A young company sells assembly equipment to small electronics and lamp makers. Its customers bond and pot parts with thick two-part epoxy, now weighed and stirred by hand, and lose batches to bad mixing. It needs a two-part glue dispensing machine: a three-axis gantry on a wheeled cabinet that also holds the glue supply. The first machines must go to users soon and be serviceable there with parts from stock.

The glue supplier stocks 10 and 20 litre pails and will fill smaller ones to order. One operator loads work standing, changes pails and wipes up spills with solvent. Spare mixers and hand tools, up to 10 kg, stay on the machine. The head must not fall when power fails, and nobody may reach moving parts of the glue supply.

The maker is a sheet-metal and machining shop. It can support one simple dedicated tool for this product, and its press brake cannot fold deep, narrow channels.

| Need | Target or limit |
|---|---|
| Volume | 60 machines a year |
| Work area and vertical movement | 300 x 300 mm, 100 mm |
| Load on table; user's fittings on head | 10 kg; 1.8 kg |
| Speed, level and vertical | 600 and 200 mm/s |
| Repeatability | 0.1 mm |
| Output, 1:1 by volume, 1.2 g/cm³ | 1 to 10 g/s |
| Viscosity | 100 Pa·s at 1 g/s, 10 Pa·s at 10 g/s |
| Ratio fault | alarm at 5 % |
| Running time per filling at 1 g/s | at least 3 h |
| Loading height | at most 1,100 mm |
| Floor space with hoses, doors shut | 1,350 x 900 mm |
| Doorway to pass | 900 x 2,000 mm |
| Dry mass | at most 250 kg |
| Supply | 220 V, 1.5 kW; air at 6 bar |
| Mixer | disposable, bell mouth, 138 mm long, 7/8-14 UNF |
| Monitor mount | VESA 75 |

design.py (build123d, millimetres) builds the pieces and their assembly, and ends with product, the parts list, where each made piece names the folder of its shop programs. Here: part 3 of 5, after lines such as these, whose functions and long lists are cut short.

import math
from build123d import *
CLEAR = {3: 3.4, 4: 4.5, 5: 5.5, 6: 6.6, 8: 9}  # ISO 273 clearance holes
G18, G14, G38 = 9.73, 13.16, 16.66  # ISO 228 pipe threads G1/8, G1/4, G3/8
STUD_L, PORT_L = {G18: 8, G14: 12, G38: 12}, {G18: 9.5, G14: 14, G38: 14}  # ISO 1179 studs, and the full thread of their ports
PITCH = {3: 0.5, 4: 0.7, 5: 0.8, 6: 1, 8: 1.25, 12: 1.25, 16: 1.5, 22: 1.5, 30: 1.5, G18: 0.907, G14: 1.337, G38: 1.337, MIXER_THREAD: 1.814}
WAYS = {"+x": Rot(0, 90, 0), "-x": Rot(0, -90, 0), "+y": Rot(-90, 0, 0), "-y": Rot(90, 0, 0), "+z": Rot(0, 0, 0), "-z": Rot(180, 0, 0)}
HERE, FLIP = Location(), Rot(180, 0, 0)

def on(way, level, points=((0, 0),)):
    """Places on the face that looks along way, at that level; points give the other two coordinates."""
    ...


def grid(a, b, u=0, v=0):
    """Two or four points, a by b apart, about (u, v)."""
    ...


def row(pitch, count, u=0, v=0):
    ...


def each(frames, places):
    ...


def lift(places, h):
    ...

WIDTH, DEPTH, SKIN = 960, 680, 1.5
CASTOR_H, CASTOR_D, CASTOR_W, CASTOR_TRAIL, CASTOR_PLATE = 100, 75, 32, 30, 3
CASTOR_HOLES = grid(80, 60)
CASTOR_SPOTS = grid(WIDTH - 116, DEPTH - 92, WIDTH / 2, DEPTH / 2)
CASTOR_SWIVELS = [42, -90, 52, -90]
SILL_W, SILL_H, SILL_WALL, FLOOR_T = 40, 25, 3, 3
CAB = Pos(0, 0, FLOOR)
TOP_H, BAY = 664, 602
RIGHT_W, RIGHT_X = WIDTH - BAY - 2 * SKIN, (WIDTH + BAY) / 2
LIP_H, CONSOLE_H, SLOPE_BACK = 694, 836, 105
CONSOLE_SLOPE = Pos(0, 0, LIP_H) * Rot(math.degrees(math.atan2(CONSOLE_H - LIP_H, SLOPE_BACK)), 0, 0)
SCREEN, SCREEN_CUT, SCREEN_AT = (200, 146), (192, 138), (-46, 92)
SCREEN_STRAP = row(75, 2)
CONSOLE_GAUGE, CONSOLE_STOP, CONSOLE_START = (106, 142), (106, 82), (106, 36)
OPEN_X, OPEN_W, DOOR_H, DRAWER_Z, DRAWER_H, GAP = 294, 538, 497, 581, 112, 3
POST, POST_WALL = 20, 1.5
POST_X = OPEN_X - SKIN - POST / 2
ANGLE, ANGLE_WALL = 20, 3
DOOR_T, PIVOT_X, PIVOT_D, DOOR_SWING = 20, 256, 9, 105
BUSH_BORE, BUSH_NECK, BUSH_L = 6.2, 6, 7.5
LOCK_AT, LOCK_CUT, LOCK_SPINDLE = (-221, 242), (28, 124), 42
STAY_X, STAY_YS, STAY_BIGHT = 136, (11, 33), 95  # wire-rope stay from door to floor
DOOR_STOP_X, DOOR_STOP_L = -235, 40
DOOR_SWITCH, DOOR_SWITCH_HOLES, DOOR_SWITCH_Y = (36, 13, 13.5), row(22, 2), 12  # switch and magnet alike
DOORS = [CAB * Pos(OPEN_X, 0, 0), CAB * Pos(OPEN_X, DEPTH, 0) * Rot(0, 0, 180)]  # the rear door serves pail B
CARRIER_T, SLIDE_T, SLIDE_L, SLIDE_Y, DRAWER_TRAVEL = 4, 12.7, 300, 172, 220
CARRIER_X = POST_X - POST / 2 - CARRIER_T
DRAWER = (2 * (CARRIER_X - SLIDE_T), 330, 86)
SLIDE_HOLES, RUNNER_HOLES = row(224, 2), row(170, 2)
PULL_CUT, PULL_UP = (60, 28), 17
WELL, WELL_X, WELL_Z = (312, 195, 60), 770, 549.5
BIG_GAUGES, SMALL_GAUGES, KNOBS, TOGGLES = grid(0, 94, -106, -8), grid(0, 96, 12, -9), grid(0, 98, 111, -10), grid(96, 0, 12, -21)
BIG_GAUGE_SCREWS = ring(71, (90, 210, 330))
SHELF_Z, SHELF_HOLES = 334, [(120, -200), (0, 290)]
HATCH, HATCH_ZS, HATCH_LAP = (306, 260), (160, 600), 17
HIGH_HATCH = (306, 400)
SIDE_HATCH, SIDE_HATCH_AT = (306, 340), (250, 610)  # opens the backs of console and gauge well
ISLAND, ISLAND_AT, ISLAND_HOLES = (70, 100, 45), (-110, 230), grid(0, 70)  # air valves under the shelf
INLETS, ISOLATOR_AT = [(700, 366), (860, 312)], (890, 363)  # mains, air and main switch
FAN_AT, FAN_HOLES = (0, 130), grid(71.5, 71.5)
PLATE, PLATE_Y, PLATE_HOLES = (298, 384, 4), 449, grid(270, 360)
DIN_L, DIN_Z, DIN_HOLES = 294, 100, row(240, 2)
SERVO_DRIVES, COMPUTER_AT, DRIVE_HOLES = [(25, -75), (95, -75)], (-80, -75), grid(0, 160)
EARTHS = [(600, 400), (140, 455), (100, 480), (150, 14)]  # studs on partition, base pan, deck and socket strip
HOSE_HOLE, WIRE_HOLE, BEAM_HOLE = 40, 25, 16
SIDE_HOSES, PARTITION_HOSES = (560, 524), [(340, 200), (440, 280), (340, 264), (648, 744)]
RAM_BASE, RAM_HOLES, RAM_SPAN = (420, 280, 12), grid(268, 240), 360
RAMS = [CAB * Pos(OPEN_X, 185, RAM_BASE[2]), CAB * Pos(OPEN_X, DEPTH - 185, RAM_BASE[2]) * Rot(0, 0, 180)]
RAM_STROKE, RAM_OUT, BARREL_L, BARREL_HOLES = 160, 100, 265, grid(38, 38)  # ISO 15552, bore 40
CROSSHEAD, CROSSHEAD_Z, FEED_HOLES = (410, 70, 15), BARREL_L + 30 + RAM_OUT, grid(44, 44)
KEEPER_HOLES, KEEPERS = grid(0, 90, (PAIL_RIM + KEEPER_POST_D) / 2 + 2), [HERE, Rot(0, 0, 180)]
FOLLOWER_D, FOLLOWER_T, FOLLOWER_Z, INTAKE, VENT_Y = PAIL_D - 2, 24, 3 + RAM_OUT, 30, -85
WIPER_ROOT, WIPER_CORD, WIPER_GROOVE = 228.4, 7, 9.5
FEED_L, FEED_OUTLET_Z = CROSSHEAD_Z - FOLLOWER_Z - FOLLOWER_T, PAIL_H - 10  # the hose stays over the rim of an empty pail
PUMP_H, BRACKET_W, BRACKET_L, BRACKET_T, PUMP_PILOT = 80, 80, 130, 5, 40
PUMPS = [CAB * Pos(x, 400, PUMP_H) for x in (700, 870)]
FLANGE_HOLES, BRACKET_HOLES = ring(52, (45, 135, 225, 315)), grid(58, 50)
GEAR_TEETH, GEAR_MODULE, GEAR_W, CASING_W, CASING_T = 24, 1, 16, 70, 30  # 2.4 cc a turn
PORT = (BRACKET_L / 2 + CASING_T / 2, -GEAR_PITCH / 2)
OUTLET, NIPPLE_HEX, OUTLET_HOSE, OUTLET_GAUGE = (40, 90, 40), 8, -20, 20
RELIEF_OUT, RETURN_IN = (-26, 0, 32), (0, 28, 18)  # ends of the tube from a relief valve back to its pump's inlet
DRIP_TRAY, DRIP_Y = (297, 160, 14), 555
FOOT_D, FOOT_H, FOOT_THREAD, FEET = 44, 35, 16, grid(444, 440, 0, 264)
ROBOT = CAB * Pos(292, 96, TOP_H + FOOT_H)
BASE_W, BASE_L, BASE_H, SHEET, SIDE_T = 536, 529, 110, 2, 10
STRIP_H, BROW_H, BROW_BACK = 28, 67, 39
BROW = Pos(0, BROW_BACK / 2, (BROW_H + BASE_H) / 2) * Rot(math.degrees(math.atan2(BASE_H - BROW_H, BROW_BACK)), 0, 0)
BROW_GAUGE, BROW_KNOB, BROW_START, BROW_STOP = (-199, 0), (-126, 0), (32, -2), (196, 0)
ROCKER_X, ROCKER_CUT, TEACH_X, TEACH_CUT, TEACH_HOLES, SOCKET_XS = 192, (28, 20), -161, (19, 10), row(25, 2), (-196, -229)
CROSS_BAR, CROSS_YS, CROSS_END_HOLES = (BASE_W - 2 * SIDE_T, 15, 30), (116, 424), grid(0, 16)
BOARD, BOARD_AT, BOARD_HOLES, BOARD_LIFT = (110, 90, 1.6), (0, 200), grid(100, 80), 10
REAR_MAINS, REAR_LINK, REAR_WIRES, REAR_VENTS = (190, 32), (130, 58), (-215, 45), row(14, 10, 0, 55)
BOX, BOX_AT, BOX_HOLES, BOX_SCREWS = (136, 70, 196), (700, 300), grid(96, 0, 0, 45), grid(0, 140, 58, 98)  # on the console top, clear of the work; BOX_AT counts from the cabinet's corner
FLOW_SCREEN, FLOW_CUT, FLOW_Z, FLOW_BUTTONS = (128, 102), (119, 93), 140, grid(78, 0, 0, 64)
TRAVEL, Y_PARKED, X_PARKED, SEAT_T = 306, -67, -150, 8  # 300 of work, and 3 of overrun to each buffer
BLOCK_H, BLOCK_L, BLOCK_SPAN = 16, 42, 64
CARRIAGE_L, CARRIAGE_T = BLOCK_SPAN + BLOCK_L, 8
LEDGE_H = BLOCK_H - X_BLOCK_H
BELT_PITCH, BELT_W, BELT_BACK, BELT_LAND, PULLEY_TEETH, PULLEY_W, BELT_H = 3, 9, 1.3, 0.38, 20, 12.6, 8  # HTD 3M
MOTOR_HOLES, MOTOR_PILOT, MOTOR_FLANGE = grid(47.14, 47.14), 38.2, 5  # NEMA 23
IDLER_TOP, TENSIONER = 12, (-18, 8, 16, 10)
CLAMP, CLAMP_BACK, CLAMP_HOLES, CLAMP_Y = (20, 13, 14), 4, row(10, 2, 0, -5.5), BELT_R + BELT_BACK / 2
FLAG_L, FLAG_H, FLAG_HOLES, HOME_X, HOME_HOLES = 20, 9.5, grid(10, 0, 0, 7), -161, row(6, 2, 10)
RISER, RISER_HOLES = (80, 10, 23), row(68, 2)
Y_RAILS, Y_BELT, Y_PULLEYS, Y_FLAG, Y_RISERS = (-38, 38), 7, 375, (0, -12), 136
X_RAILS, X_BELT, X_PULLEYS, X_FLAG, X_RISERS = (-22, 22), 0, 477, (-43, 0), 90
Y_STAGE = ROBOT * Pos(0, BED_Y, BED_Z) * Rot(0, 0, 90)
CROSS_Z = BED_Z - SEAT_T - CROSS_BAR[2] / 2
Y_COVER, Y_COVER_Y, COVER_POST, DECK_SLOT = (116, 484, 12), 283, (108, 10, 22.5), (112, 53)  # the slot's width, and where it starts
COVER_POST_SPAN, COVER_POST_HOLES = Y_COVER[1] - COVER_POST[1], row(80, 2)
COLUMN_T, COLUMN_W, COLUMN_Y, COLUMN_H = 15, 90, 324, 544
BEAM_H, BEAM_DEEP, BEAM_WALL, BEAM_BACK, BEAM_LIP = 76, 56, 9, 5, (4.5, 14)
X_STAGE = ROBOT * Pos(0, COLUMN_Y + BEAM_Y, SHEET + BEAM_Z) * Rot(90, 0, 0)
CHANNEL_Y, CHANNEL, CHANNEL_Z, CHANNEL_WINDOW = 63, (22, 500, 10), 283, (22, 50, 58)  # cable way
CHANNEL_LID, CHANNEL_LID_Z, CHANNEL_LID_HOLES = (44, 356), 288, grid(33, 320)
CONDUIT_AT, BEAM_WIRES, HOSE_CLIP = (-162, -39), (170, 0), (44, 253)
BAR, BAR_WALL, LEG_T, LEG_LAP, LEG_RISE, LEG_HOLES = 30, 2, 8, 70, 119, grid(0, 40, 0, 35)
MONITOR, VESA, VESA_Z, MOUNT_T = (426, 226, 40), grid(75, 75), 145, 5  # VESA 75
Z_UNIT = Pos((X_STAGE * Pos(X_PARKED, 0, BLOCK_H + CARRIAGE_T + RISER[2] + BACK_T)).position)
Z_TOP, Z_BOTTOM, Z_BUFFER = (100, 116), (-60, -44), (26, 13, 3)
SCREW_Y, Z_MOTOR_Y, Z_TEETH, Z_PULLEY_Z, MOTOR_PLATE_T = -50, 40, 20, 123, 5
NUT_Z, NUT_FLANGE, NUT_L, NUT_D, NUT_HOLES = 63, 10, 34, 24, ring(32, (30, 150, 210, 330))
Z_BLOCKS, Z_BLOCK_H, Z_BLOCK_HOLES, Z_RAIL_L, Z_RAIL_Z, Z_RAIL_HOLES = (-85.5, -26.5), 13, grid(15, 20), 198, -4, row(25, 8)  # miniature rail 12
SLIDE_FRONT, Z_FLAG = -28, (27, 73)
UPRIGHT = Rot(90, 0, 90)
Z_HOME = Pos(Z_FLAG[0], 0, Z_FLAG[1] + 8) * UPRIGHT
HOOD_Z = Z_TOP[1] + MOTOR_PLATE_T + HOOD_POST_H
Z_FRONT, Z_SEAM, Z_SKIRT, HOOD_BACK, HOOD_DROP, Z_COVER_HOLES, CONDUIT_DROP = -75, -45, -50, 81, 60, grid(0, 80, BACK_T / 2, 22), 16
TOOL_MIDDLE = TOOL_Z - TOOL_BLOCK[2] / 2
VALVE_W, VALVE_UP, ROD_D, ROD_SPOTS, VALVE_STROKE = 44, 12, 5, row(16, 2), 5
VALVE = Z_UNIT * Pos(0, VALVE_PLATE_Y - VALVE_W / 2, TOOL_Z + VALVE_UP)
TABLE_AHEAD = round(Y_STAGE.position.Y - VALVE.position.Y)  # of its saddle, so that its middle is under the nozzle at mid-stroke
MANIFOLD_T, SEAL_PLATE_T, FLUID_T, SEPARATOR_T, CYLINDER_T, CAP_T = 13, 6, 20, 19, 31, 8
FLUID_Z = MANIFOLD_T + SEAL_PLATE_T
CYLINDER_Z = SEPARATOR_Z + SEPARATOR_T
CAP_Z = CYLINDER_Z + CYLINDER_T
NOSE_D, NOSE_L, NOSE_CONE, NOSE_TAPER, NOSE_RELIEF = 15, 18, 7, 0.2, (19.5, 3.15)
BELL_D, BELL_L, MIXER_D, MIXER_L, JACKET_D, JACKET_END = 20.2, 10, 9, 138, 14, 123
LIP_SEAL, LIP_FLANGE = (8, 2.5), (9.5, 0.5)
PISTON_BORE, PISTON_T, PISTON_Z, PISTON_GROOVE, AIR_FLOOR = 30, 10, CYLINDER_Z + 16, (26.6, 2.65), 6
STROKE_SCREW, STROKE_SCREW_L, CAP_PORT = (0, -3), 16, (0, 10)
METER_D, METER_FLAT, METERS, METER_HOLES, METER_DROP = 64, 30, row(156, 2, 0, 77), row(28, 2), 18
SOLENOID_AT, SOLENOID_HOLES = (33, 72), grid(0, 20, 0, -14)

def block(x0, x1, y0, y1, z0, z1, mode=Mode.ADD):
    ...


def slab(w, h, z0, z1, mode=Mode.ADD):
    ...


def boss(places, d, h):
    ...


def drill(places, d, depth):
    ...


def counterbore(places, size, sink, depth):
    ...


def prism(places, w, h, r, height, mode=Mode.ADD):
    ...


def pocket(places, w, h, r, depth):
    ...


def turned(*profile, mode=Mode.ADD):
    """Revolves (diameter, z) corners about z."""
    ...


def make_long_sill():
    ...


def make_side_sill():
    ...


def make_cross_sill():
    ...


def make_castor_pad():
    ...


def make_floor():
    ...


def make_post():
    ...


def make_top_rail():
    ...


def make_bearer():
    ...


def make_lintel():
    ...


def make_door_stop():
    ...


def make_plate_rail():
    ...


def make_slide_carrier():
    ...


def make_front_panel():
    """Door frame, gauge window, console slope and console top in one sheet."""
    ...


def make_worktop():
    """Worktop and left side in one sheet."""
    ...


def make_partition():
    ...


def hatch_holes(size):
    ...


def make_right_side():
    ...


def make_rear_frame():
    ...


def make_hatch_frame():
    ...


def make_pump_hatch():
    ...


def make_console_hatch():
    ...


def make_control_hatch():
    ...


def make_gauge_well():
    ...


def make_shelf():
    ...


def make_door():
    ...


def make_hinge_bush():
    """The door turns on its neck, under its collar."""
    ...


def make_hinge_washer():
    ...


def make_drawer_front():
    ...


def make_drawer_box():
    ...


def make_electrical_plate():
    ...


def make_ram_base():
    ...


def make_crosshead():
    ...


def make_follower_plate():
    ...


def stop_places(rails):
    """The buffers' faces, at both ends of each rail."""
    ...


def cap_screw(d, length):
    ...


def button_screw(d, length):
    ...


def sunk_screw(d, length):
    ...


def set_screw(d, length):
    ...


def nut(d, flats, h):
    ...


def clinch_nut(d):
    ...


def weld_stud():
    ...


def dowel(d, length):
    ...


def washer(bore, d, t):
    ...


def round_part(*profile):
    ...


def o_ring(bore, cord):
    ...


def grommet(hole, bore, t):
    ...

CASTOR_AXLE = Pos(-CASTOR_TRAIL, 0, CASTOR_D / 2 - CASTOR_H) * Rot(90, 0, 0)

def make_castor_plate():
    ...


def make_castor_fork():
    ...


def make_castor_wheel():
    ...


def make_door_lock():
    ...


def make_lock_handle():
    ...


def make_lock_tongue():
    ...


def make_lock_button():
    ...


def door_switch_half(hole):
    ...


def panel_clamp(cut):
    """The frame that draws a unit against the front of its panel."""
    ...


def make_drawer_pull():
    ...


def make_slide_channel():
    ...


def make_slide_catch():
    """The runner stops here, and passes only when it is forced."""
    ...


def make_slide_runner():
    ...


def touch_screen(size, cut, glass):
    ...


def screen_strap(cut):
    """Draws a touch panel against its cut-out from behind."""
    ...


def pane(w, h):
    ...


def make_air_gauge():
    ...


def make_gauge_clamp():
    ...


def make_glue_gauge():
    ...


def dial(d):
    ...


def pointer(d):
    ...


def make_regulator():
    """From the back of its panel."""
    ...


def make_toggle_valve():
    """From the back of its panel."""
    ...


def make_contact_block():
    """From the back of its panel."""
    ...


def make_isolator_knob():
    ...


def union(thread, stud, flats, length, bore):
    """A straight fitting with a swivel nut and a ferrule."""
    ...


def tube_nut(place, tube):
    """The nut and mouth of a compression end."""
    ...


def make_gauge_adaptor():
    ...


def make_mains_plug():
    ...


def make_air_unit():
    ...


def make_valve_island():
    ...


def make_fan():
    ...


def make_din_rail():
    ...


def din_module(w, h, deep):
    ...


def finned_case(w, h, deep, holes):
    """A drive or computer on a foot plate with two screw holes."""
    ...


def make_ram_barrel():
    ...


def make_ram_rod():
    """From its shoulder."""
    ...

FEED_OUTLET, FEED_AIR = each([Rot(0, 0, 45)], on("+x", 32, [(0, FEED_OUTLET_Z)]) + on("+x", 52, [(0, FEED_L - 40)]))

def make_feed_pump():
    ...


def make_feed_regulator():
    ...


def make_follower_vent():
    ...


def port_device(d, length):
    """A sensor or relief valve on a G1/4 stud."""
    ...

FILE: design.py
def make_relief_valve():
    branch = Pos(RELIEF_OUT) * WAYS["-x"]
    with BuildPart() as valve:
        add(port_device(22, 62))
        boss([branch * FLIP], 12, 20)
        tube_nut(branch, 8)
    return valve.part


def make_static_mixer():
    """Disposable, and kept in the drawer in its jacket."""
    mouth = NOSE_D + NOSE_TAPER * (NOSE_CONE - 1)
    return round_part((mouth, 0), (BELL_D, 0), (BELL_D, BELL_L), (MIXER_D, BELL_L), (MIXER_D, JACKET_END), (3.5, MIXER_L), (1.5, MIXER_L),
                      (6.3, JACKET_END), (6.3, NOSE_CONE + 1), (mouth - NOSE_TAPER * NOSE_CONE, NOSE_CONE))


def make_mixer_jacket():
    """Takes the pressure off the mixer's tube; its flange lies between the bell and the retainer."""
    return round_part((MIXER_D, BELL_L), (BELL_D, BELL_L), (BELL_D, BELL_L + 2), (JACKET_D, BELL_L + 2), (JACKET_D, JACKET_END), (MIXER_D, JACKET_END))


def make_lip_seal():
    """From its flange; the lips face the glue."""
    (d, h), (flange, t) = LIP_SEAL, LIP_FLANGE
    return round_part((ROD_D + 0.3, 0), (flange, 0), (flange, t), (d, t), (d, h), (d - 1, h), (d - 1, h / 2), (ROD_D + 1, h / 2), (ROD_D + 1, h), (ROD_D, h), (ROD_D, t))


def make_flow_meter():
    with BuildPart() as meter:
        turned((0, 0), (METER_D, 0), (METER_D, VALVE_W - 3), (METER_D - 6, VALVE_W), (0, VALVE_W))
        slab(METER_D, 2 * METER_FLAT, 0, VALVE_W, Mode.INTERSECT)
        drill(METER_PORTS[:1], G14, PORT_L[G14])
        drill(METER_PORTS[1:], G18, PORT_L[G18])
        drill(METER_PORTS[:1], 6, METER_D)
        drill(on("+z", VALVE_W / 2 + 6, row(15, 2)), 21, 12)  # gear chamber
        drill(on("-z", 0, METER_HOLES), 5, 10)
    return meter.part


METER_PORTS = [on(way, side * METER_FLAT, [(0, VALVE_W / 2)])[0] for way, side in (("+y", 1), ("-y", -1))]


def make_meter_pickup():
    with BuildPart() as pickup:
        boss([HERE], 24, 10)
        prism([Pos(9, 0, 10)], 40, 22, 3, 20)
    return pickup.part


def make_solenoid_valve():
    with BuildPart() as valve:
        block(-8, 8, -32, 6, 0, 26)
        prism([Pos(0, 19)], 17, 26, 2, 32)
        boss(on("+z", 26, [(0, -14)]), 9, 9)
        boss(on("+x", 8, [(-27, 7)]), 8, 16)
        drill(on("-z", 0, SOLENOID_HOLES), CLEAR[3], 26)
    return valve.part


# Bought units: axes
def rail_section(w, h, length, mode=Mode.ADD, play=0.0):
    side = [(w / 2, 0), (w / 2, 0.45 * h), (w / 2 - 1.2, 0.58 * h), (w / 2 - 1.2, 0.68 * h), (w / 2, 0.8 * h), (w / 2, h + play)]
    with BuildSketch(Plane.YZ) as section:
        Polygon(*[(y + play, z) for y, z in side], *[(-y - play, z) for y, z in side[::-1]], align=None)
    extrude(section.sketch, amount=length / 2, both=True, mode=mode)


def profile_rail(w, h, length, holes, sink=4.5):
    with BuildPart() as rail:
        rail_section(w, h, length)
        drill(on("+z", h, holes), 3.5, h)
        drill(on("+z", h, holes), 6, sink)
    return rail.part


def rail_block(rail_w, rail_h, w, h, length, holes, tapped=4):
    with BuildPart() as carriage:
        slab(length - 14, w, h / 4, h)
        slab(length, w - 1, h / 4, h - 0.6)
        rail_section(rail_w, rail_h, length, Mode.SUBTRACT, 0.05)
        drill(on("+z", h, holes), 3, tapped)
    return carriage.part


def stepper(length, shaft):
    with BuildPart() as motor:
        prism([HERE], 56.4, 56.4, 4, -length)
        pocket(on("+z", -MOTOR_FLANGE, grid(56.4, 56.4)), 19, 19, 4, length)
        boss([HERE], 38.1, 1.6)
        drill(on("+z", 0, MOTOR_HOLES), 5.1, MOTOR_FLANGE)
        drill([Pos(0, 0, 2)], shaft + 0.2, 16)
        drill([Pos(0, 0, -11.9)], 36.4, length - 25.8)
        block(-31, -28, -6, 6, 3 - length, 11 - length)
    return motor.part


def stepper_rotor(length, shaft):
    with BuildPart() as rotor:
        turned((0, 14 - length), (36, 14 - length), (36, -12), (shaft, -12), (shaft, 20.5), (shaft - 1, 21), (0, 21))
        block(shaft / 2 - 0.5, shaft, -shaft, shaft, 6, 21, Mode.SUBTRACT)
    return rotor.part


def pulley_radius(teeth):
    return teeth * BELT_PITCH / (2 * math.pi) - BELT_LAND


def pulley(teeth, bore, screw=None):
    r, half = pulley_radius(teeth), PULLEY_W / 2
    with BuildPart() as wheel:
        with BuildSketch():
            Circle(r)
            with PolarLocations(r - 0.3, teeth):
                Circle(0.95, mode=Mode.SUBTRACT)
        extrude(amount=half, both=True)
        boss(on("+z", half - 1.2) + on("-z", 1.2 - half), 2 * r + 4, 1.2)
        drill(on("+z", half), bore, PULLEY_W)
        if screw:
            drill(on("+x", r), screw, r)
    return wheel.part


def make_idler():
    with BuildPart() as wheel:
        add(pulley(PULLEY_TEETH, 10))
        drill(on("+z", 3.1), 11, 8.2)
    return wheel.part


def make_idler_bearing():
    """The idler's two ball bearings on their sleeve"""
    low, high = 1 - BELT_H, IDLER_TOP - BELT_H
    return round_part((5.1, low), (9, low), (9, -5), (10.9, -5), (10.9, 3), (9, 3), (9, high), (5.1, high))


def belt(teeth, centres):
    r = pulley_radius(teeth)
    with BuildPart() as loop:
        with BuildSketch():
            SlotCenterToCenter(centres, 2 * (r + BELT_BACK))
            SlotCenterToCenter(centres, 2 * r, mode=Mode.SUBTRACT)
        extrude(amount=BELT_W / 2, both=True)
    return loop.part


def make_home_switch():
    with BuildPart() as switch:
        block(-3, 3, -6, 6, 0, 10)
        block(-3, 3, -2, 2, 2, 10, Mode.SUBTRACT)
        block(3, 17, -4, 4, 0, 1.5)
        drill(on("-z", 0, HOME_HOLES), CLEAR[3], 1.5)
    return switch.part


def make_ball_screw():
    low, high, end = Z_BOTTOM[1], Z_TOP[1] - 14, Z_PULLEY_Z + 13
    with BuildPart() as screw:
        turned((0, low - 28), (6, low - 28), (6, low), (9, low), (12, low + 1.5), (12, high), (8, high), (8, Z_PULLEY_Z), (6.35, Z_PULLEY_Z), (6.35, end), (0, end))
        block(6.35 / 2 - 0.5, 5, -5, 5, Z_PULLEY_Z + 1, end, Mode.SUBTRACT)
        block(2.5, 5, -5, 5, low - 28, low - 17, Mode.SUBTRACT)
    return screw.part


def make_ball_nut():
    with BuildPart() as body:
        turned((12, 0), (42, 0), (42, NUT_FLANGE), (NUT_D, NUT_FLANGE), (NUT_D, NUT_L), (12, NUT_L))
        slab(42, 30, 0, NUT_L, Mode.INTERSECT)
        counterbore(on("-z", 0, NUT_HOLES), 4, 4.5, NUT_FLANGE)
    return body.part


def make_z_brake():
    with BuildPart() as brake:
        turned((8, 0), (40, 0), (40, -24), (8, -24), (8, -8.1), (27, -8.1), (27, -1.9), (8, -1.9))
        drill(on("+z", 0, row(33, 2)), CLEAR[3], 24)
    return brake.part


def make_brake_disc():
    with BuildPart() as disc:
        turned((6, -2), (26, -2), (26, -8), (6, -8))
        block(2.5, 4, -3, 3, -8, -2)
    return disc.part


# Bill of materials
PIECES, PLACES, BODIES = {}, {}, {"frame": []}
STAINLESS, ALUMINIUM, STEEL, PLATE_STEEL = "stainless steel 304", "aluminium 6061-T6", "steel DC01", "mild steel S235"
HARD_STAINLESS, EXTRUSION, GALVANISED = "stainless steel 420", "aluminium 6063-T6", "galvanised steel DX51D"
BRASS, ACETAL, NITRILE = "brass C360", "acetal (POM)", "rubber NBR"
BRUSHED, WHITE, ANODISED, BLACK_ANODISED = "brushed stainless steel", "#dedee2 paint", "anodised aluminium", "black anodised"


def made(material, finish):
    return {"material": material, "finish": finish}


def bought(name, finish=None, grams=None, material=None, threads=None, **more):
    return {k: v for k, v in dict(bought=name, finish=finish, grams=grams, material=material, threads=threads, **more).items() if v}


def spot(place, *at):
    return [round(v, 3) for v in (place * Pos(*at) if at else place).position]


def axis(place, way=(0, 0, 1)):
    return [round(v, 5) + 0.0 for v in (place * Pos(*way)).position - place.position]


def thread(d, places, length, male=False, pitch=None):
    return [{"male": male, "d": d, "pitch": pitch or PITCH[d], "from": spot(p), "to": spot(p, 0, 0, -length)} for p in places]


def stud(d, length, pitch=None, top=0):
    return thread(d, [Pos(0, 0, top)], length, True, pitch)


def copies(name, shape, places, entry, *bodies):
    """Lists a piece and gives its copies; these are shared evenly among the bodies."""
    PIECES[name] = entry if "bought" in entry else {"folder": name.lower().replace(" ", "_"), **entry}
    for k, place in enumerate(places):
        PLACES[f"{name}-{k + 1}"] = place
        BODIES.setdefault(bodies[k * len(bodies) // len(places)] if bodies else "frame", []).append(f"{name}-{k + 1}")
    return [place * shape for place in places]


def screws(name, standard, d, length, places, *bodies):
    shape = {"ISO4762": cap_screw, "ISO7380": button_screw, "ISO10642": sunk_screw, "ISO4026": set_screw}[standard](d, length)
    return copies(name, shape, places, bought(f"{standard} M{d}x{length}", "stainless steel"), *bodies)


def dowels(name, d, length, places, *bodies):
    return copies(name, dowel(d, length), places, bought(f"ISO2338 {d}x{length}"), *bodies)


def seals(name, bore, cord, places, compound, *bodies):
    return copies(name, o_ring(bore, cord), places, bought(f"ORING {bore}x{cord}", "black rubber", material=compound), *bodies)


if __name__ == "__main__":
    CAP, BUTTON, SUNK, GRUB = "ISO4762", "ISO7380", "ISO10642", "ISO4026"
    TURN, FACING, INWARD = Rot(0, 0, 90), WAYS["-y"], WAYS["+y"]

    def holes(frames, points, level=0, way="+z"):
        return each(frames, on(way, level, points))

    # Cabinet
    sills = CAB * Pos(WIDTH / 2, DEPTH / 2, -FLOOR_T - SILL_H / 2)
    castors = on("+z", CASTOR_H, CASTOR_SPOTS)
    forks = [at * Rot(0, 0, a) for at, a in zip(castors, CASTOR_SWIVELS)]
    swivels, wheels = [f"castor {k}" for k in range(1, 5)], [f"castor wheel {k}" for k in range(1, 5)]
    right = CAB * Pos(RIGHT_X, 0, 0)
    slope = right * CONSOLE_SLOPE
    well = CAB * Pos(WELL_X, WELL[2], WELL_Z) * FACING
    slides = [CAB * Plane((OPEN_X - side * CARRIER_X, SLIDE_Y, DRAWER_Z), (0, 1, 0), (side, 0, 0)).location for side in (1, -1)]
    locks = holes(DOORS, [LOCK_AT], way="-y")
    spindles = each(locks, [Pos(0, LOCK_SPINDLE)])
    pivots = each(DOORS, [Pos(PIVOT_X, DOOR_T / 2, 0), Pos(PIVOT_X, DOOR_T / 2, DOOR_H) * FLIP])
    hatches = [right * Pos(0, DEPTH, z) * Rot(0, 0, 180) * FACING for z in HATCH_ZS] + [CAB * Pos(WIDTH, *SIDE_HATCH_AT) * TURN * FACING]
    hatch_screws = [at for hatch, size in zip(hatches, (HATCH, HIGH_HATCH, SIDE_HATCH)) for at in holes([hatch], hatch_holes(size))]
    inlets, isolator = holes([CAB], INLETS, DEPTH, "+y"), holes([CAB], [ISOLATOR_AT], DEPTH, "+y")
    panel = right * Pos(0, PLATE_Y + PLATE[2], HATCH_ZS[1]) * Rot(0, 0, 180) * FACING
    din = panel * Pos(0, DIN_Z)
    island = right * Pos(0, DEPTH / 2, SHELF_Z - SKIN) * Pos(ISLAND_AT)
    door_switches, door_magnets = holes(DOORS, [(DOOR_STOP_X, DOOR_T + DOOR_SWITCH_Y)], ANGLE_WALL), holes(DOORS, [(DOOR_STOP_X, DOOR_SWITCH_Y)], GAP + SKIN)
    earths = holes([CAB], EARTHS[:1], BAY + SKIN, "+x") + holes([ROBOT], EARTHS[1:2], SHEET) + holes([ROBOT], EARTHS[2:3], BASE_H - SHEET, "-z") + holes([ROBOT], EARTHS[3:], SHEET, "+y")
    stays = each(DOORS, [Pos(STAY_X, STAY_YS[0], GAP + SKIN), Pos(STAY_X, STAY_YS[1], 0)])
    floor_nuts = holes(RAMS, RAM_HOLES, -RAM_BASE[2] - FLOOR_T, "-z") + holes(PUMPS, BRACKET_HOLES, -PUMP_H - FLOOR_T, "-z")
    barrels = holes(RAMS, row(RAM_SPAN, 2))
    followers, crossheads = lift(RAMS, FOLLOWER_Z), lift(RAMS, CROSSHEAD_Z)
    feeds = [at * Pos(0, 0, FOLLOWER_T) * turn for at, turn in zip(followers, (HERE, TURN))]
    feed_regulators = [at * FEED_AIR * Rot(0, 0, a) for at, a in zip(feeds, (0, 180))]
    feed_ends, blow_offs = each(feeds, [FEED_OUTLET]), holes(followers, [(0, -VENT_Y)], FOLLOWER_T)
    keepers = each(RAMS, KEEPERS)
    drip_tray = right * Pos(20, DRIP_Y)
    pumps = each(PUMPS, [Pos(0, BRACKET_L / 2, 0) * Rot(0, 0, 180) * FACING])
    reducers = each(PUMPS, [Pos(0, -BRACKET_L / 2, 0) * Rot(0, 0, 180) * FACING])
    couplings = lift(reducers, 14)
    outlets = each(PUMPS, [Pos(CASING_W / 2 + NIPPLE_HEX + OUTLET[0] / 2, *PORT)])
    pump_inlets, reliefs = holes(PUMPS, [PORT], -CASING_W / 2, "-x"), holes(outlets, [(0, 0)], OUTLET[1] / 2, "+y")
    spare_mixer = DOORS[0] * Pos(-60, 90, DRAWER_Z - DRAWER[2] / 2 + SKIN) * Rot(0, 91.6, 0) * Pos(-BELL_D / 2, 0, -BELL_L - 2)

    # Robot
    brow, pan = ROBOT * BROW, ROBOT * Pos(0, 0, SHEET)
    strip = ROBOT * Pos(0, SHEET - SKIN, STRIP_H / 2) * FACING
    box = CAB * Pos(*BOX_AT, CONSOLE_H)
    case_screws = holes([box], BOX_SCREWS, BOX[0] / 2, "+x") + holes([box], BOX_SCREWS, -BOX[0] / 2, "-x")
    flow_screen = box * Pos(0, 0, FLOW_Z) * FACING
    buzzer, flow_button = holes([box], FLOW_BUTTONS, way="-y")
    air_gauges = holes([well], SMALL_GAUGES) + [slope * Pos(CONSOLE_GAUGE), brow * Pos(BROW_GAUGE)]
    glue_gauges = holes([well], BIG_GAUGES)
    knobs = holes([well], KNOBS) + [brow * Pos(BROW_KNOB)]
    gauge_backs, regulators = lift(air_gauges[:3], -SKIN) + lift(air_gauges[3:], -SHEET), lift(knobs[:2], -SKIN) + lift(knobs[2:], -SHEET)
    starts = [slope * Pos(CONSOLE_START), flow_button]
    stop_backs = [slope * Pos(*CONSOLE_STOP, -SKIN), brow * Pos(*BROW_STOP, -SHEET)]
    sockets = [strip * Pos(x, 0) for x in SOCKET_XS]
    connectors = holes([ROBOT], [REAR_MAINS, REAR_LINK], BASE_L, "+y")
    cross_bars = [ROBOT * Pos(0, y, CROSS_Z) for y in CROSS_YS]
    board = pan * Pos(*BOARD_AT, BOARD_LIFT)
    cover_posts = holes([ROBOT], grid(0, COVER_POST_SPAN, 0, Y_COVER_Y), BASE_H)
    left_column, right_column = [ROBOT * Pos(side * BASE_W / 2, COLUMN_Y, SHEET) for side in (-1, 1)]
    channel_lid = left_column * Pos(0, CHANNEL_Y, CHANNEL_LID_Z)
    bar = ROBOT * Pos(0, COLUMN_Y + BAR / 2, SHEET + COLUMN_H + LEG_RISE + BAR / 2)
    mount = bar * Pos(0, BAR / 2, BAR / 2)
    monitor = mount * Pos(0, -MOUNT_T, VESA_Z) * FACING

    def outside(points, level=COLUMN_T):
        return holes([left_column], points, -level, "-x") + holes([right_column], points, level, "+x")

    stages, spans, movers = [Y_STAGE, X_STAGE], [Y_PULLEYS, X_PULLEYS], ("table", "carriage")
    rails = [Y_STAGE * Pos(0, y) for y in Y_RAILS] + [X_STAGE * Pos(0, y, LEDGE_H) for y in X_RAILS]
    y_blocks, x_blocks = holes(rails[:2], row(BLOCK_SPAN, 2, Y_PARKED)), holes(rails[2:], row(BLOCK_SPAN, 2, X_PARKED))
    rail_stops = each([Y_STAGE], stop_places(Y_RAILS)) + each([X_STAGE], stop_places(X_RAILS))
    saddles = [Y_STAGE * Pos(Y_PARKED, 0, BLOCK_H), X_STAGE * Pos(X_PARKED, 0, BLOCK_H)]
    belt_lines = [Y_STAGE * Pos(0, Y_BELT), X_STAGE * Pos(0, X_BELT)]
    motors = [line * Pos(span / 2, 0, -SEAT_T) for line, span in zip(belt_lines, spans)]
    pulleys = lift(motors, SEAT_T + BELT_H)
    idlers = [line * Pos(-span / 2, 0) for line, span in zip(belt_lines, spans)]
    clamps = [at * Pos(0, y + CLAMP_Y) for at, y in zip(saddles, (Y_BELT, X_BELT))]
    arms, risers = holes(saddles[:1], grid(0, Y_RISERS), CARRIAGE_T), holes(saddles[1:], grid(0, X_RISERS), CARRIAGE_T)
    table_seats = each(arms, [Pos(-TABLE_AHEAD, 0, RISER[2])])
    homes = [Y_STAGE * Pos(Y_FLAG) * Pos(HOME_X, 0), X_STAGE * Pos(X_FLAG) * Pos(HOME_X, 0), Z_UNIT * Z_HOME]
    slide = Z_UNIT * Pos(0, -Z_BLOCK_H, 0)
    flags = [saddles[0] * Pos(Y_FLAG), saddles[1] * Pos(X_FLAG), slide * Pos(Z_FLAG[0], 0, Z_FLAG[1]) * UPRIGHT]
    table = saddles[0] * Pos(-TABLE_AHEAD, 0, CARRIAGE_T + RISER[2])
    tool = Z_UNIT * Pos(0, SLIDE_FRONT, TOOL_MIDDLE)
    z_rail = slide * Pos(0, 0, Z_RAIL_Z) * UPRIGHT * FLIP
    z_blocks = [slide * Pos(0, 0, z) * UPRIGHT * FLIP for z in Z_BLOCKS]
    spindle, z_motor = Z_UNIT * Pos(0, SCREW_Y), Z_UNIT * Pos(0, Z_MOTOR_Y, Z_TOP[1])
    z_pulleys = holes([Z_UNIT], [(0, Z_MOTOR_Y), (0, SCREW_Y)], Z_PULLEY_Z + PULLEY_W / 2)
    thrust_pair = [spindle * Pos(0, 0, Z_TOP[1] - h) for h in (14, 7)]
    hood = Z_UNIT * Pos(0, 0, HOOD_Z)
    conduits = holes([X_STAGE], [CONDUIT_AT], BEAM_H / 2, "+y") + holes([hood], [(0, -CONDUIT_DROP)], HOOD_BACK, "+y")
    valve_plate = VALVE * Pos(0, VALVE_W / 2, 0)
    meters, solenoid = holes([valve_plate], METERS, way="-y"), holes([valve_plate], [SOLENOID_AT], way="-y")
    pickups = [at * Pos(0, 0, VALVE_W) * Rot(0, 0, a) for at, a in zip(meters, (215, 150))]
    meter_elbows = [VALVE * Pos(x, 0, z - METER_FLAT) * FLIP * Rot(0, 0, 180 * (x > 0)) for x, z in METERS]
    valve_inlets = [VALVE * on(way, side * VALVE_W / 2, [(0, FLUID_Z + FLUID_T / 2)])[0] for way, side in (("-x", -1), ("+x", 1))]

    air_elbows = [VALVE * Pos(*CAP_PORT, CAP_Z + CAP_T), VALVE * on("-x", -VALVE_W / 2, [(0, CYLINDER_Z + AIR_FLOOR + 2)])[0]]
    hose_ends = holes(outlets, [(0, OUTLET_HOSE)], OUTLET[2] / 2) + each(meters, METER_PORTS[:1])
    gauge_unions = holes(outlets, [(0, OUTLET_GAUGE)], OUTLET[2] / 2)

    steel, white_sheet, machined = made(STAINLESS, BRUSHED), made(STEEL, WHITE), made(ALUMINIUM, ANODISED)
    painted, white_plate, black = made(PLATE_STEEL, "grey paint"), made(ALUMINIUM, WHITE), made(ALUMINIUM, BLACK_ANODISED)
    wetted = made(STAINLESS, "stainless steel")
    CASTOR = "braked top-plate castor, nylon wheel 75 x 32, plate 100 x 85, 150 kg"
    LOCK, SLIDE = "flush swing-handle cabinet lock 36 x 140", "ball-bearing drawer slide 35 x 300, part extension, hold-in detent, 25 kg"
    HMI, SMALL_HMI, LCD = "7 inch touch panel 24 V 8 W", "4.3 inch touch panel with two pulse counters 24 V 5 W", "18.5 inch LCD monitor 12 V 18 W, VESA 75"
    AIR_GAUGE, GLUE_GAUGE = "panel pressure gauge 40, 0 to 10 bar, G1/8, with clamp", "flanged diaphragm pressure gauge 60, 0 to 100 bar"
    RAM = "ISO air cylinder 40 x 160 with reed switch, 754 N at 6 bar"
    GEAR_PUMP, SERVO = "gear metering pump 2.4 cc/rev, packed gland, G3/8", "AC servo motor 220 V 400 W 1.27 N m with encoder and planetary reducer 10:1"
    METER, STUD = "gear flow meter class 0.5 with Hall pickup 24 V", "large-flange weld stud M6 x 12"
    RAIL, X_RAIL = "profile rail and carriage miniature 15, standard, 424 long, 4.61 kN", "profile rail and carriage miniature 9, long, 424 long, 2.55 kN"
    Z_RAIL, IDLER = "profile rail and carriage miniature 12, standard, 198 long, 2.84 kN", "toothed idler pulley HTD 3M, 20 teeth, 9 mm belt, on two ball bearings, bore 5"
    STEPPER, Z_STEPPER = "NEMA stepper motor 23, 56 x 76, D shaft 8, 1.9 N m, 2.8 A", "NEMA stepper motor 23, 56 x 56, D shaft 6.35, 1.2 N m, 2.8 A"
    BALL_SCREW, BRAKE, THRUST = "ball screw and nut 12 x 10, thread 146 long, 3 kN", "spring-applied brake 0.5 N m, 24 V 6 W", "angular contact ball bearing 708, 8 x 22 x 7"
    REGULATOR, TOGGLE = "panel air regulator G1/4, 0.5 to 8 bar", "5/3 toggle air valve, closed centre, with exhaust throttles, M12 panel bush"
    EPDM = "rubber EPDM"  # bears both epoxy resin and its amine hardener
    DIN_MODULES = ("Breaker", "Contactor", "Safety relay", "Control supply", "PLC", "Terminal row")
    doors, latches, rams = ("front door", "rear door"), ("front lock", "rear lock"), ("ram A", "ram B")
    stayed = (doors[0], "frame", doors[1], "frame")
    shafts, rotors, idling = ("pump A", "pump B"), ("Y rotor", "X rotor"), ("Y idler", "X idler")

    assembly = Compound(children=[
        *copies("Floor", make_floor(), [CAB], steel),  # Floor
        *copies("Long sill", make_long_sill(), [sills * Rot(0, 0, a) * Pos(0, (SILL_W - DEPTH) / 2) for a in (0, 180)], steel),  # Long sill
        *copies("Side sill", make_side_sill(), [sills * Rot(0, 0, a) * Pos(0, (SILL_W - WIDTH) / 2) for a in (-90, 90)], steel),  # Side sill
        *copies("Cross sill", make_cross_sill(), [sills * Pos(x - WIDTH / 2, 0) * TURN for x in (OPEN_X, BAY)], steel),  # Cross sill
        *copies("Castor pad", make_castor_pad(), castors, steel),  # Castor pad
        *copies("Post", make_post(), each(DOORS, [Pos(x, SKIN + POST / 2, (TOP_H - SKIN - POST) / 2) * WAYS["+x"] for x in (-POST_X, POST_X)]), steel),  # Post
        *copies("Top rail", make_top_rail(), holes([CAB], grid(0, DEPTH - 2 * SKIN - POST, BAY / 2 + SKIN, DEPTH / 2), TOP_H - SKIN - POST / 2), steel),  # Top rail
        *copies("Bearer", make_bearer(), [CAB * Pos(ROBOT.position.X + x, DEPTH / 2, TOP_H - SKIN) * TURN * FLIP for x, _ in FEET[::2]], steel),  # Bearer
        *copies("Lintel", make_lintel(), each(DOORS, [Pos(0, SKIN, DOOR_H)]), steel),  # Lintel
        *copies("Door stop", make_door_stop(), each(DOORS, [Pos(DOOR_STOP_X, DOOR_T)]), steel),  # Door stop
        *copies("Slide carrier", make_slide_carrier(), each(slides, [Pos(DEPTH / 2 - SLIDE_Y, 0, -CARRIER_T)]), steel),  # Slide carrier
        *copies("Front panel", make_front_panel(), [CAB], steel),  # Front panel
        *copies("Worktop", make_worktop(), [CAB], steel),  # Worktop
        *copies("Partition", make_partition(), [CAB * Pos(BAY, 0)], steel),  # Partition
        *copies("Right side", make_right_side(), [CAB * Pos(WIDTH - SKIN, 0)], steel),  # Right side
        *copies("Rear frame", make_rear_frame(), [CAB * Pos(0, DEPTH)], steel),  # Rear frame
        *copies("Hatch frame", make_hatch_frame(), [right * Pos(0, DEPTH)], steel),  # Hatch frame
        *copies("Gauge well", make_gauge_well(), lift([well], -SKIN), steel),  # Gauge well
        *copies("Shelf", make_shelf(), [right * Pos(0, DEPTH / 2, SHELF_Z)], steel),  # Shelf
        *copies("Plate rail", make_plate_rail(), [right * Pos(0, PLATE_Y, HATCH_ZS[1] + z - ANGLE / 2) * Rot(0, 0, 180) for _, z in PLATE_HOLES[:2]], steel),  # Plate rail
        *copies("Floor nut", clinch_nut(6), floor_nuts, bought("CLINCH M6", "stainless steel", material=HARD_STAINLESS)),  # Floor nut
        *copies("Lintel nut", nut(6, 10, 5.2), each(pivots[1::2], on("-z", -ANGLE_WALL)), bought("ISO4032 M6", "stainless steel", material=STAINLESS)),  # Lintel nut
        *copies("Plate rail nut", nut(5, 8, 4.7), holes([panel], PLATE_HOLES, -PLATE[2] - ANGLE_WALL, "-z"), bought("ISO4032 M5", "stainless steel", material=STAINLESS)),  # Plate rail nut
        *copies("Earth stud", weld_stud(), earths, bought(STUD, "stainless steel", 3.5, STAINLESS, stud(6, 11, top=12))),  # Earth stud
        *copies("Earth terminal", washer(6.4, 14, 1), lift(earths, 1), bought("ring terminal M6, 2.5 mm2", "tin", 1.1, "copper")),  # Earth terminal
        *copies("Earth washer", washer(6.4, 11, 0.7), lift(earths, 2), bought("toothed lock washer M6", "stainless steel", 0.4, STAINLESS)),  # Earth washer
        *copies("Earth nut", nut(6, 10, 5.2), lift(earths, 2.7), bought("ISO4032 M6")),  # Earth nut
        *copies("Castor plate", make_castor_plate(), castors, bought(CASTOR, "zinc steel", 153, "zinc steel")),  # Castor plate
        *copies("Castor fork", make_castor_fork(), forks, bought(CASTOR, "zinc steel", 271, "zinc steel"), *swivels),  # Castor fork
        *copies("Castor wheel", make_castor_wheel(), each(forks, [CASTOR_AXLE]), bought(CASTOR, "#a9a88c plastic", 87, "PA6"), *wheels),  # Castor wheel
        *screws("Castor screw", CAP, 8, 10, holes(castors, CASTOR_HOLES, -CASTOR_PLATE, "-z")),  # Castor screw
        *copies("Door", make_door(), each(DOORS, [Pos(0, 0, DOOR_H / 2) * INWARD]), steel, *doors),  # Door
        *copies("Hinge bush", make_hinge_bush(), pivots, made(BRASS, "brass")),  # Hinge bush
        *copies("Hinge washer", make_hinge_washer(), pivots[::2], made(ACETAL, "black plastic")),  # Hinge washer
        *screws("Hinge screw", BUTTON, 6, 16, lift(pivots, BUSH_L)),  # Hinge screw
        *copies("Stay stud", weld_stud(), stays, bought(STUD, "stainless steel", 3.5, STAINLESS, stud(6, 11, top=12)), *stayed),  # Stay stud
        *copies("Stay eye", washer(6.4, 14, 3), lift(stays, 1), bought("swaged eye M6 for 2 mm wire rope", "stainless steel", 3, STAINLESS), *stayed),  # Stay eye
        *copies("Stay nut", nut(6, 10, 5.2), lift(stays, 4), bought("ISO4032 M6"), *stayed),  # Stay nut
        *copies("Door lock", make_door_lock(), locks, bought(LOCK, "black paint", 140, "zinc"), *doors),  # Door lock
        *copies("Lock clamp", panel_clamp(LOCK_CUT), locks, bought(LOCK, "zinc steel", 30, "zinc steel"), *doors),  # Lock clamp
        *copies("Lock button", make_lock_button(), each(locks, [Pos(0, -48, 3)]), bought(LOCK, "chrome", 20, "zinc"), *doors),  # Lock button
        *copies("Lock handle", make_lock_handle(), spindles, bought(LOCK, "black paint", 65, "zinc"), *latches),  # Lock handle
        *copies("Lock tongue", make_lock_tongue(), spindles, bought(LOCK, "zinc steel", 24, "zinc steel"), *latches),  # Lock tongue
        *copies("Door switch", door_switch_half(CLEAR[3]), door_switches, bought("coded magnetic safety switch 24 V 0.4 A, two contacts", "grey plastic", 14, "PBT-GF30")),  # Door switch
        *screws("Door switch screw", BUTTON, 3, 16, holes(door_switches, DOOR_SWITCH_HOLES, DOOR_SWITCH[2])),  # Door switch screw
        *copies("Door magnet", door_switch_half(3), door_magnets, bought("coded magnet with M3 inserts", "grey plastic", 14, "PBT-GF30", thread(3, on("-z", 0, DOOR_SWITCH_HOLES), DOOR_SWITCH[2])), *doors),  # Door magnet
        *screws("Magnet screw", BUTTON, 3, 10, holes(door_magnets, DOOR_SWITCH_HOLES, -SKIN, "-z"), *doors),  # Magnet screw
        *copies("Drawer front", make_drawer_front(), [DOORS[0] * Pos(0, 0, DRAWER_Z) * INWARD], steel, "drawer"),  # Drawer front
        *copies("Drawer box", make_drawer_box(), [DOORS[0] * Pos(0, SKIN + DRAWER[1] / 2, DRAWER_Z - DRAWER[2] / 2)], steel, "drawer"),  # Drawer box
        *copies("Drawer pull", make_drawer_pull(), [DOORS[0] * Pos(0, 0, DRAWER_Z + PULL_UP) * FACING], bought("snap-in recessed pull 72 x 45", "#b9b5a6 plastic", 16, "ABS"), "drawer"),  # Drawer pull
        *copies("Static mixer", make_static_mixer(), [spare_mixer], bought("bell-mouth static mixer 6.3 x 18 elements", "white plastic", 6, "PP"), "drawer"),  # Static mixer
        *copies("Mixer jacket", make_mixer_jacket(), [spare_mixer], bought("metal jacket for a 6.3 static mixer, 100 bar", "aluminium", 29, "aluminium"), "drawer"),  # Mixer jacket
        *copies("Slide channel", make_slide_channel(), slides, bought(SLIDE, "zinc steel", 170, "zinc steel")),  # Slide channel
        *copies("Slide catch", make_slide_catch(), slides, bought(SLIDE, "black rubber", 1.2, "rubber")),  # Slide catch
        *copies("Slide runner", make_slide_runner(), slides, bought(SLIDE, "zinc steel", 130, "zinc steel", thread(4, on("+z", SLIDE_T, RUNNER_HOLES), 7.7)), "drawer"),  # Slide runner
        *screws("Slide screw", BUTTON, 4, 6, holes(slides, SLIDE_HOLES, 1.2) + holes(slides, RUNNER_HOLES, SLIDE_T + SKIN), "frame", "drawer"),  # Slide screw
        *copies("Pump hatch", make_pump_hatch(), hatches[:1], steel),  # Pump hatch
        *copies("Control hatch", make_control_hatch(), hatches[1:2], steel),  # Control hatch
        *copies("Console hatch", make_console_hatch(), hatches[2:], steel),  # Console hatch
        *copies("Clinch nut", clinch_nut(4), each(hatch_screws, on("-z", -SKIN)), bought("CLINCH M4", "stainless steel", material=HARD_STAINLESS)),  # Clinch nut
        *copies("Gauge nut", clinch_nut(3), holes(glue_gauges, BIG_GAUGE_SCREWS, -SKIN, "-z"), bought("CLINCH M3", "stainless steel", material=HARD_STAINLESS)),  # Gauge nut
        *screws("Hatch screw", BUTTON, 4, 6, lift(hatch_screws, SKIN)),  # Hatch screw
        *copies("Fan", make_fan(), [hatches[1] * Pos(FAN_AT)], bought("fan 80 x 25, 24 V 2 W", "black plastic", 80, "PBT-GF30", thread(4, on("+z", 0, FAN_HOLES), 25))),  # Fan
        *screws("Fan screw", BUTTON, 4, 12, holes([hatches[1] * Pos(FAN_AT)], FAN_HOLES, SKIN)),  # Fan screw
        *copies("Hose grommet", grommet(HOSE_HOLE, 32, SKIN), holes([CAB], [SIDE_HOSES], 0, "-x") + holes([CAB], PARTITION_HOSES, BAY, "-x") + holes([right * Pos(0, DEPTH / 2)], SHELF_HOLES, SHELF_Z), bought("rubber grommet for a 40 mm hole, 40 x 32, 1.5 mm panel", "black rubber", 6, "rubber", flexible=True)),  # Hose grommet
        *copies("Base grommet", grommet(WIRE_HOLE, 19, SHEET), holes([ROBOT], [REAR_WIRES], BASE_L, "+y"), bought("rubber grommet for a 25 mm hole, 25 x 19, 2 mm panel", "black rubber", 3, "rubber", flexible=True)),  # Base grommet
        *copies("Console grommet", grommet(WIRE_HOLE, 19, SKIN), [box * Pos(0, BOX_HOLES[0][1])], bought("rubber grommet for a 25 mm hole, 25 x 19, 1.5 mm panel", "black rubber", 3, "rubber", flexible=True)),  # Console grommet
        *copies("Console nut", clinch_nut(4), holes([box], BOX_HOLES, -SKIN, "-z"), bought("CLINCH M4", "stainless steel", material=HARD_STAINLESS)),  # Console nut

        *copies("Touch screen", touch_screen(SCREEN, SCREEN_CUT, (156, 92)), [slope * Pos(SCREEN_AT)], bought(HMI, "#3a3d44 plastic", 480, "PC-ABS", thread(4, on("-z", -30, SCREEN_STRAP), 9))),  # Touch screen
        *copies("Touch screen glass", pane(156, 92), [slope * Pos(SCREEN_AT) * Pos(0, 3, 3.5)], bought(HMI, "#76869c plastic", 40, "glass")),  # Touch screen glass
        *copies("Touch screen clamp", screen_strap(SCREEN_CUT), [slope * Pos(SCREEN_AT)], bought(HMI, "zinc steel", 60, "zinc steel")),  # Touch screen clamp
        *copies("Air gauge", make_air_gauge(), air_gauges, bought(AIR_GAUGE, "chrome", 50, "zinc steel", stud(G18, 12, top=-20))),  # Air gauge
        *copies("Air gauge dial", dial(38), lift(air_gauges, 2), bought(AIR_GAUGE, "#dfe4f2 paint", 3, "aluminium")),  # Air gauge dial
        *copies("Air gauge pointer", pointer(38), each(air_gauges, [Pos(0, 0, 3) * Rot(0, 0, 225)]), bought(AIR_GAUGE, "black paint", 0.2, "aluminium")),  # Air gauge pointer
        *copies("Gauge clamp", make_gauge_clamp(), gauge_backs, bought(AIR_GAUGE, "zinc steel", 30, "zinc steel", thread(G18, on("+z", -21), 12))),  # Gauge clamp
        *copies("Glue gauge", make_glue_gauge(), glue_gauges, bought(GLUE_GAUGE, "stainless steel", 190, STAINLESS, stud(G14, STUD_L[G14], top=-34))),  # Glue gauge
        *copies("Glue gauge dial", dial(55), lift(glue_gauges, 5), bought(GLUE_GAUGE, "#d5d9e0 paint", 6, "aluminium")),  # Glue gauge dial
        *copies("Glue gauge pointer", pointer(55), each(glue_gauges, [Pos(0, 0, 6) * Rot(0, 0, 205)]), bought(GLUE_GAUGE, "black paint", 0.3, "aluminium")),  # Glue gauge pointer
        *screws("Gauge screw", BUTTON, 3, 6, holes(glue_gauges, BIG_GAUGE_SCREWS, 1.5)),  # Gauge screw
        *copies("Gauge adaptor", make_gauge_adaptor(), each(glue_gauges, on("-z", -46)), bought("gauge adaptor G1/4 female, 4 mm tube", "stainless steel", 35, STAINLESS, thread(G14, [HERE], STUD_L[G14]))),  # Gauge adaptor
        *copies("Regulator", make_regulator(), regulators, bought(REGULATOR, "black plastic", 170, "aluminium", stud(30, 11, top=11))),  # Regulator
        *copies("Regulator ring", round_part((30, 0), (38, 0), (38, 6), (35, 8), (30, 8)), knobs, bought(REGULATOR, "#b8323a plastic", 4, "PA6", thread(30, on("+z", 8), 8))),  # Regulator ring
        *copies("Ram valve", make_toggle_valve(), holes([well], TOGGLES, -SKIN), bought(TOGGLE, "#4a2020 plastic", 70, "aluminium", stud(12, 11, 1, 11))),  # Ram valve
        *copies("Ram valve nut", nut(12, 18, 8), holes([well], TOGGLES), bought(TOGGLE, "#6e1c20 plastic", 3, "PA6", thread(12, on("+z", 8), 8, pitch=1))),  # Ram valve nut
        *copies("Stop button", round_part((0, -15), (22, -15), (22, 0), (29, 0), (29, 9), (20, 9), (20, 15), (38, 15), (38, 22), (33, 26), (18, 28), (0, 28)), [slope * Pos(CONSOLE_STOP), brow * Pos(*BROW_STOP, 1)], bought("emergency stop button 22 mm, twist release", "#cc3338 plastic", 28, "PA6", stud(22, 15))),  # Stop button
        *copies("Stop collar", washer(22.3, 45, 1), [brow * Pos(BROW_STOP)], bought("emergency stop legend ring 45", "#c79a2e plastic", 2, "PC")),  # Stop collar
        *copies("Stop contacts", make_contact_block(), stop_backs, bought("contact block 2 NC, 24 V 3 A, with ring nut", "grey plastic", 32, "PA6", thread(22, [HERE], 16))),  # Stop contacts
        *copies("Start button", round_part((0, -15), (22, -15), (22, 0), (27, 0), (27, 8), (24, 11), (20, 11), (20, 6), (0, 6)), starts, bought("push button 22 mm, green", "chrome", 22, "zinc", stud(22, 15))),  # Start button
        *copies("Start button cap", round_part((0, 6), (20, 6), (20, 11), (17, 12), (0, 12)), starts, bought("push button 22 mm, green", "#17603c plastic", 2, "PC")),  # Start button cap
        *copies("Start contacts", make_contact_block(), lift(starts, -SKIN), bought("contact block 1 NO, 24 V 3 A, with ring nut", "grey plastic", 26, "PA6", thread(22, [HERE], 16))),  # Start contacts
        *copies("Mains gland", union(16, 8, 19, 22, 9), inlets[:1], bought("cable gland M16 for a 9 mm cord", "black plastic", 8, "PA6", stud(16, 8))),  # Mains gland
        *copies("Isolator knob", make_isolator_knob(), isolator, bought("rotary main switch actuator 48 x 48, 22 mm", "#cc3338 plastic", 30, "PA6 V0", stud(22, 15))),  # Isolator knob
        *copies("Isolator contacts", make_contact_block(), lift(isolator, -SKIN), bought("contact block 2 poles, 230 V 20 A, with ring nut", "black plastic", 55, "PA6 V0", thread(22, [HERE], 16))),  # Isolator contacts
        *copies("Mains plug", make_mains_plug(), [Pos(INLETS[0][0], DEPTH + 150)], bought("earthed mains plug 250 V 10 A", "black plastic", 40, "PVC")),  # Mains plug
        *copies("Air inlet", union(16, 12, 19, 26, 8), inlets[1:], bought("bulkhead air coupling M16, 8 mm", "brass", 35, "brass", stud(16, 12))),  # Air inlet
        *copies("Air unit", make_air_unit(), [inlets[1] * Pos(0, 0, -SKIN) * Rot(0, 0, 180)], bought("air filter with one direct outlet and three behind a dump valve 24 V 3 W", "grey paint", 380, "aluminium", thread(16, [HERE], 12))),  # Air unit
        *copies("Valve island", make_valve_island(), [island], bought("block of four 3/2 solenoid valves 24 V 1 W, two of them behind a 0.3 bar regulator", "grey paint", 520, "aluminium", thread(4, on("+z", 0, ISLAND_HOLES), 10))),  # Valve island
        *screws("Island screw", BUTTON, 4, 10, holes([island], ISLAND_HOLES, SKIN)),  # Island screw
        *copies("Electrical plate", make_electrical_plate(), lift([panel], -PLATE[2]), made(GALVANISED, "zinc steel")),  # Electrical plate
        *screws("Plate screw", BUTTON, 5, 12, holes([panel], PLATE_HOLES)),  # Plate screw
        *copies("DIN rail", make_din_rail(), [din], bought("DIN rail 35 x 7.5, 294 long", "zinc steel", 100, "zinc steel")),  # DIN rail
        *copies("Breaker", din_module(36, 82, 75), [din * Pos(127, 0)], bought("two-pole circuit breaker (fuse) 230 V C10", "white plastic", 220, "PA6 V0")),  # Breaker
        *copies("Contactor", din_module(27, 78, 88), holes([din], row(28, 2, 80.5)[::-1]), bought("two-pole contactor 230 V 12 A with mirror contact, coil 24 V", "dark grey plastic", 200, "PA6 V0")),  # Contactor
        *copies("Safety relay", din_module(22.5, 100, 115), [din * Pos(41, 0)], bought("two-channel safety relay 24 V with manual reset and feedback loop", "yellow plastic", 190, "PA6 V0")),  # Safety relay
        *copies("Control supply", din_module(32, 110, 105), [din * Pos(13, 0)], bought("DIN rail power supply 230 V to 24 V 120 W", "aluminium", 560, "aluminium")),  # Control supply
        *copies("PLC", din_module(90, 90, 82), [din * Pos(-49, 0)], bought("PLC 24 V 10 W, 14 inputs, 10 outputs, two pulse axes, two analogue inputs 4 to 20 mA, RS-485", "light grey plastic", 420, "PC-ABS V0")),  # PLC
        *copies("Terminal row", din_module(42, 70, 50), [din * Pos(-117, 0)], bought("terminal blocks 2.5 mm2, eight ways", "grey plastic", 90, "PA6 V0")),  # Terminal row
        *copies("Servo drive", finned_case(45, 146, 135, DRIVE_HOLES), holes([panel], SERVO_DRIVES), bought("AC servo drive 220 V 400 W", "dark grey plastic", 950, "aluminium")),  # Servo drive
        *copies("Computer", finned_case(56, 146, 125, DRIVE_HOLES), holes([panel], [COMPUTER_AT]), bought("fanless box computer 24 V 20 W with 12 V monitor outlet", "black paint", 1100, "aluminium")),  # Computer
        *screws("Controls screw", BUTTON, 4, 8, holes([din], DIN_HOLES, 1) + holes(holes([panel], [*SERVO_DRIVES, COMPUTER_AT]), DRIVE_HOLES, 3)),  # Controls screw

        *copies("Ram base", make_ram_base(), RAMS, painted),  # Ram base
        *screws("Ram base screw", CAP, 6, 20, holes(RAMS, RAM_HOLES)),  # Ram base screw
        *copies("Ram barrel", make_ram_barrel(), barrels, bought(RAM, "aluminium", 950, "aluminium", thread(6, on("-z", 0, BARREL_HOLES), 16))),  # Ram barrel
        *copies("Ram rod", make_ram_rod(), lift(barrels, CROSSHEAD_Z), bought(RAM, "chrome", 480, "steel", stud(12, 24, top=24)), *rams),  # Ram rod
        *screws("Barrel screw", SUNK, 6, 25, holes(barrels, BARREL_HOLES, -RAM_BASE[2], "-z")),  # Barrel screw
        *copies("Crosshead", make_crosshead(), crossheads, painted, *rams),  # Crosshead
        *copies("Rod nut", nut(12, 18, 6), lift(barrels, CROSSHEAD_Z + CROSSHEAD[2]), bought("ISO4035 M12x1.25"), *rams),  # Rod nut
        *copies("Feed pump", make_feed_pump(), feeds, bought("air-driven piston feed pump 5:1 with bleed valve", "stainless steel", 4200, STAINLESS, stud(INTAKE, 20) + thread(G38, [FEED_OUTLET], PORT_L[G38]) + thread(G14, [FEED_AIR], PORT_L[G14]) + thread(6, on("+z", FEED_L, FEED_HOLES), 13)), *rams),  # Feed pump
        *screws("Feed pump screw", CAP, 6, 25, holes(crossheads, FEED_HOLES, CROSSHEAD[2]), *rams),  # Feed pump screw
        *copies("Feed regulator", make_feed_regulator(), feed_regulators, bought("air regulator G1/4 with gauge in its knob, 0.5 to 4 bar, 8 mm tube", "black plastic", 190, "aluminium", stud(G14, STUD_L[G14])), *rams),  # Feed regulator
        *copies("Feed hose end", union(G38, STUD_L[G38], 22, 46, 9), feed_ends, bought("swivel hose end G3/8, crimped on a 14 mm hose", "stainless steel", 85, STAINLESS, stud(G38, STUD_L[G38])), *rams),  # Feed hose end
        *copies("Follower plate", make_follower_plate(), followers, machined, *rams),  # Follower plate
        *seals("Follower wiper", 227, WIPER_CORD, lift(followers, FOLLOWER_T / 2), EPDM, *rams),  # Follower wiper
        *copies("Follower vent", make_follower_vent(), holes(followers, [(0, VENT_Y)], FOLLOWER_T), bought("bleed plug G1/8 with T-handle", "stainless steel", 38, STAINLESS, stud(G18, 10)), *rams),  # Follower vent
        *copies("Blow-off valve", union(G18, STUD_L[G18], 14, 35, 2.5), blow_offs, bought("check valve G1/8, 4 mm tube", "stainless steel", 30, STAINLESS, stud(G18, STUD_L[G18])), *rams),  # Blow-off valve
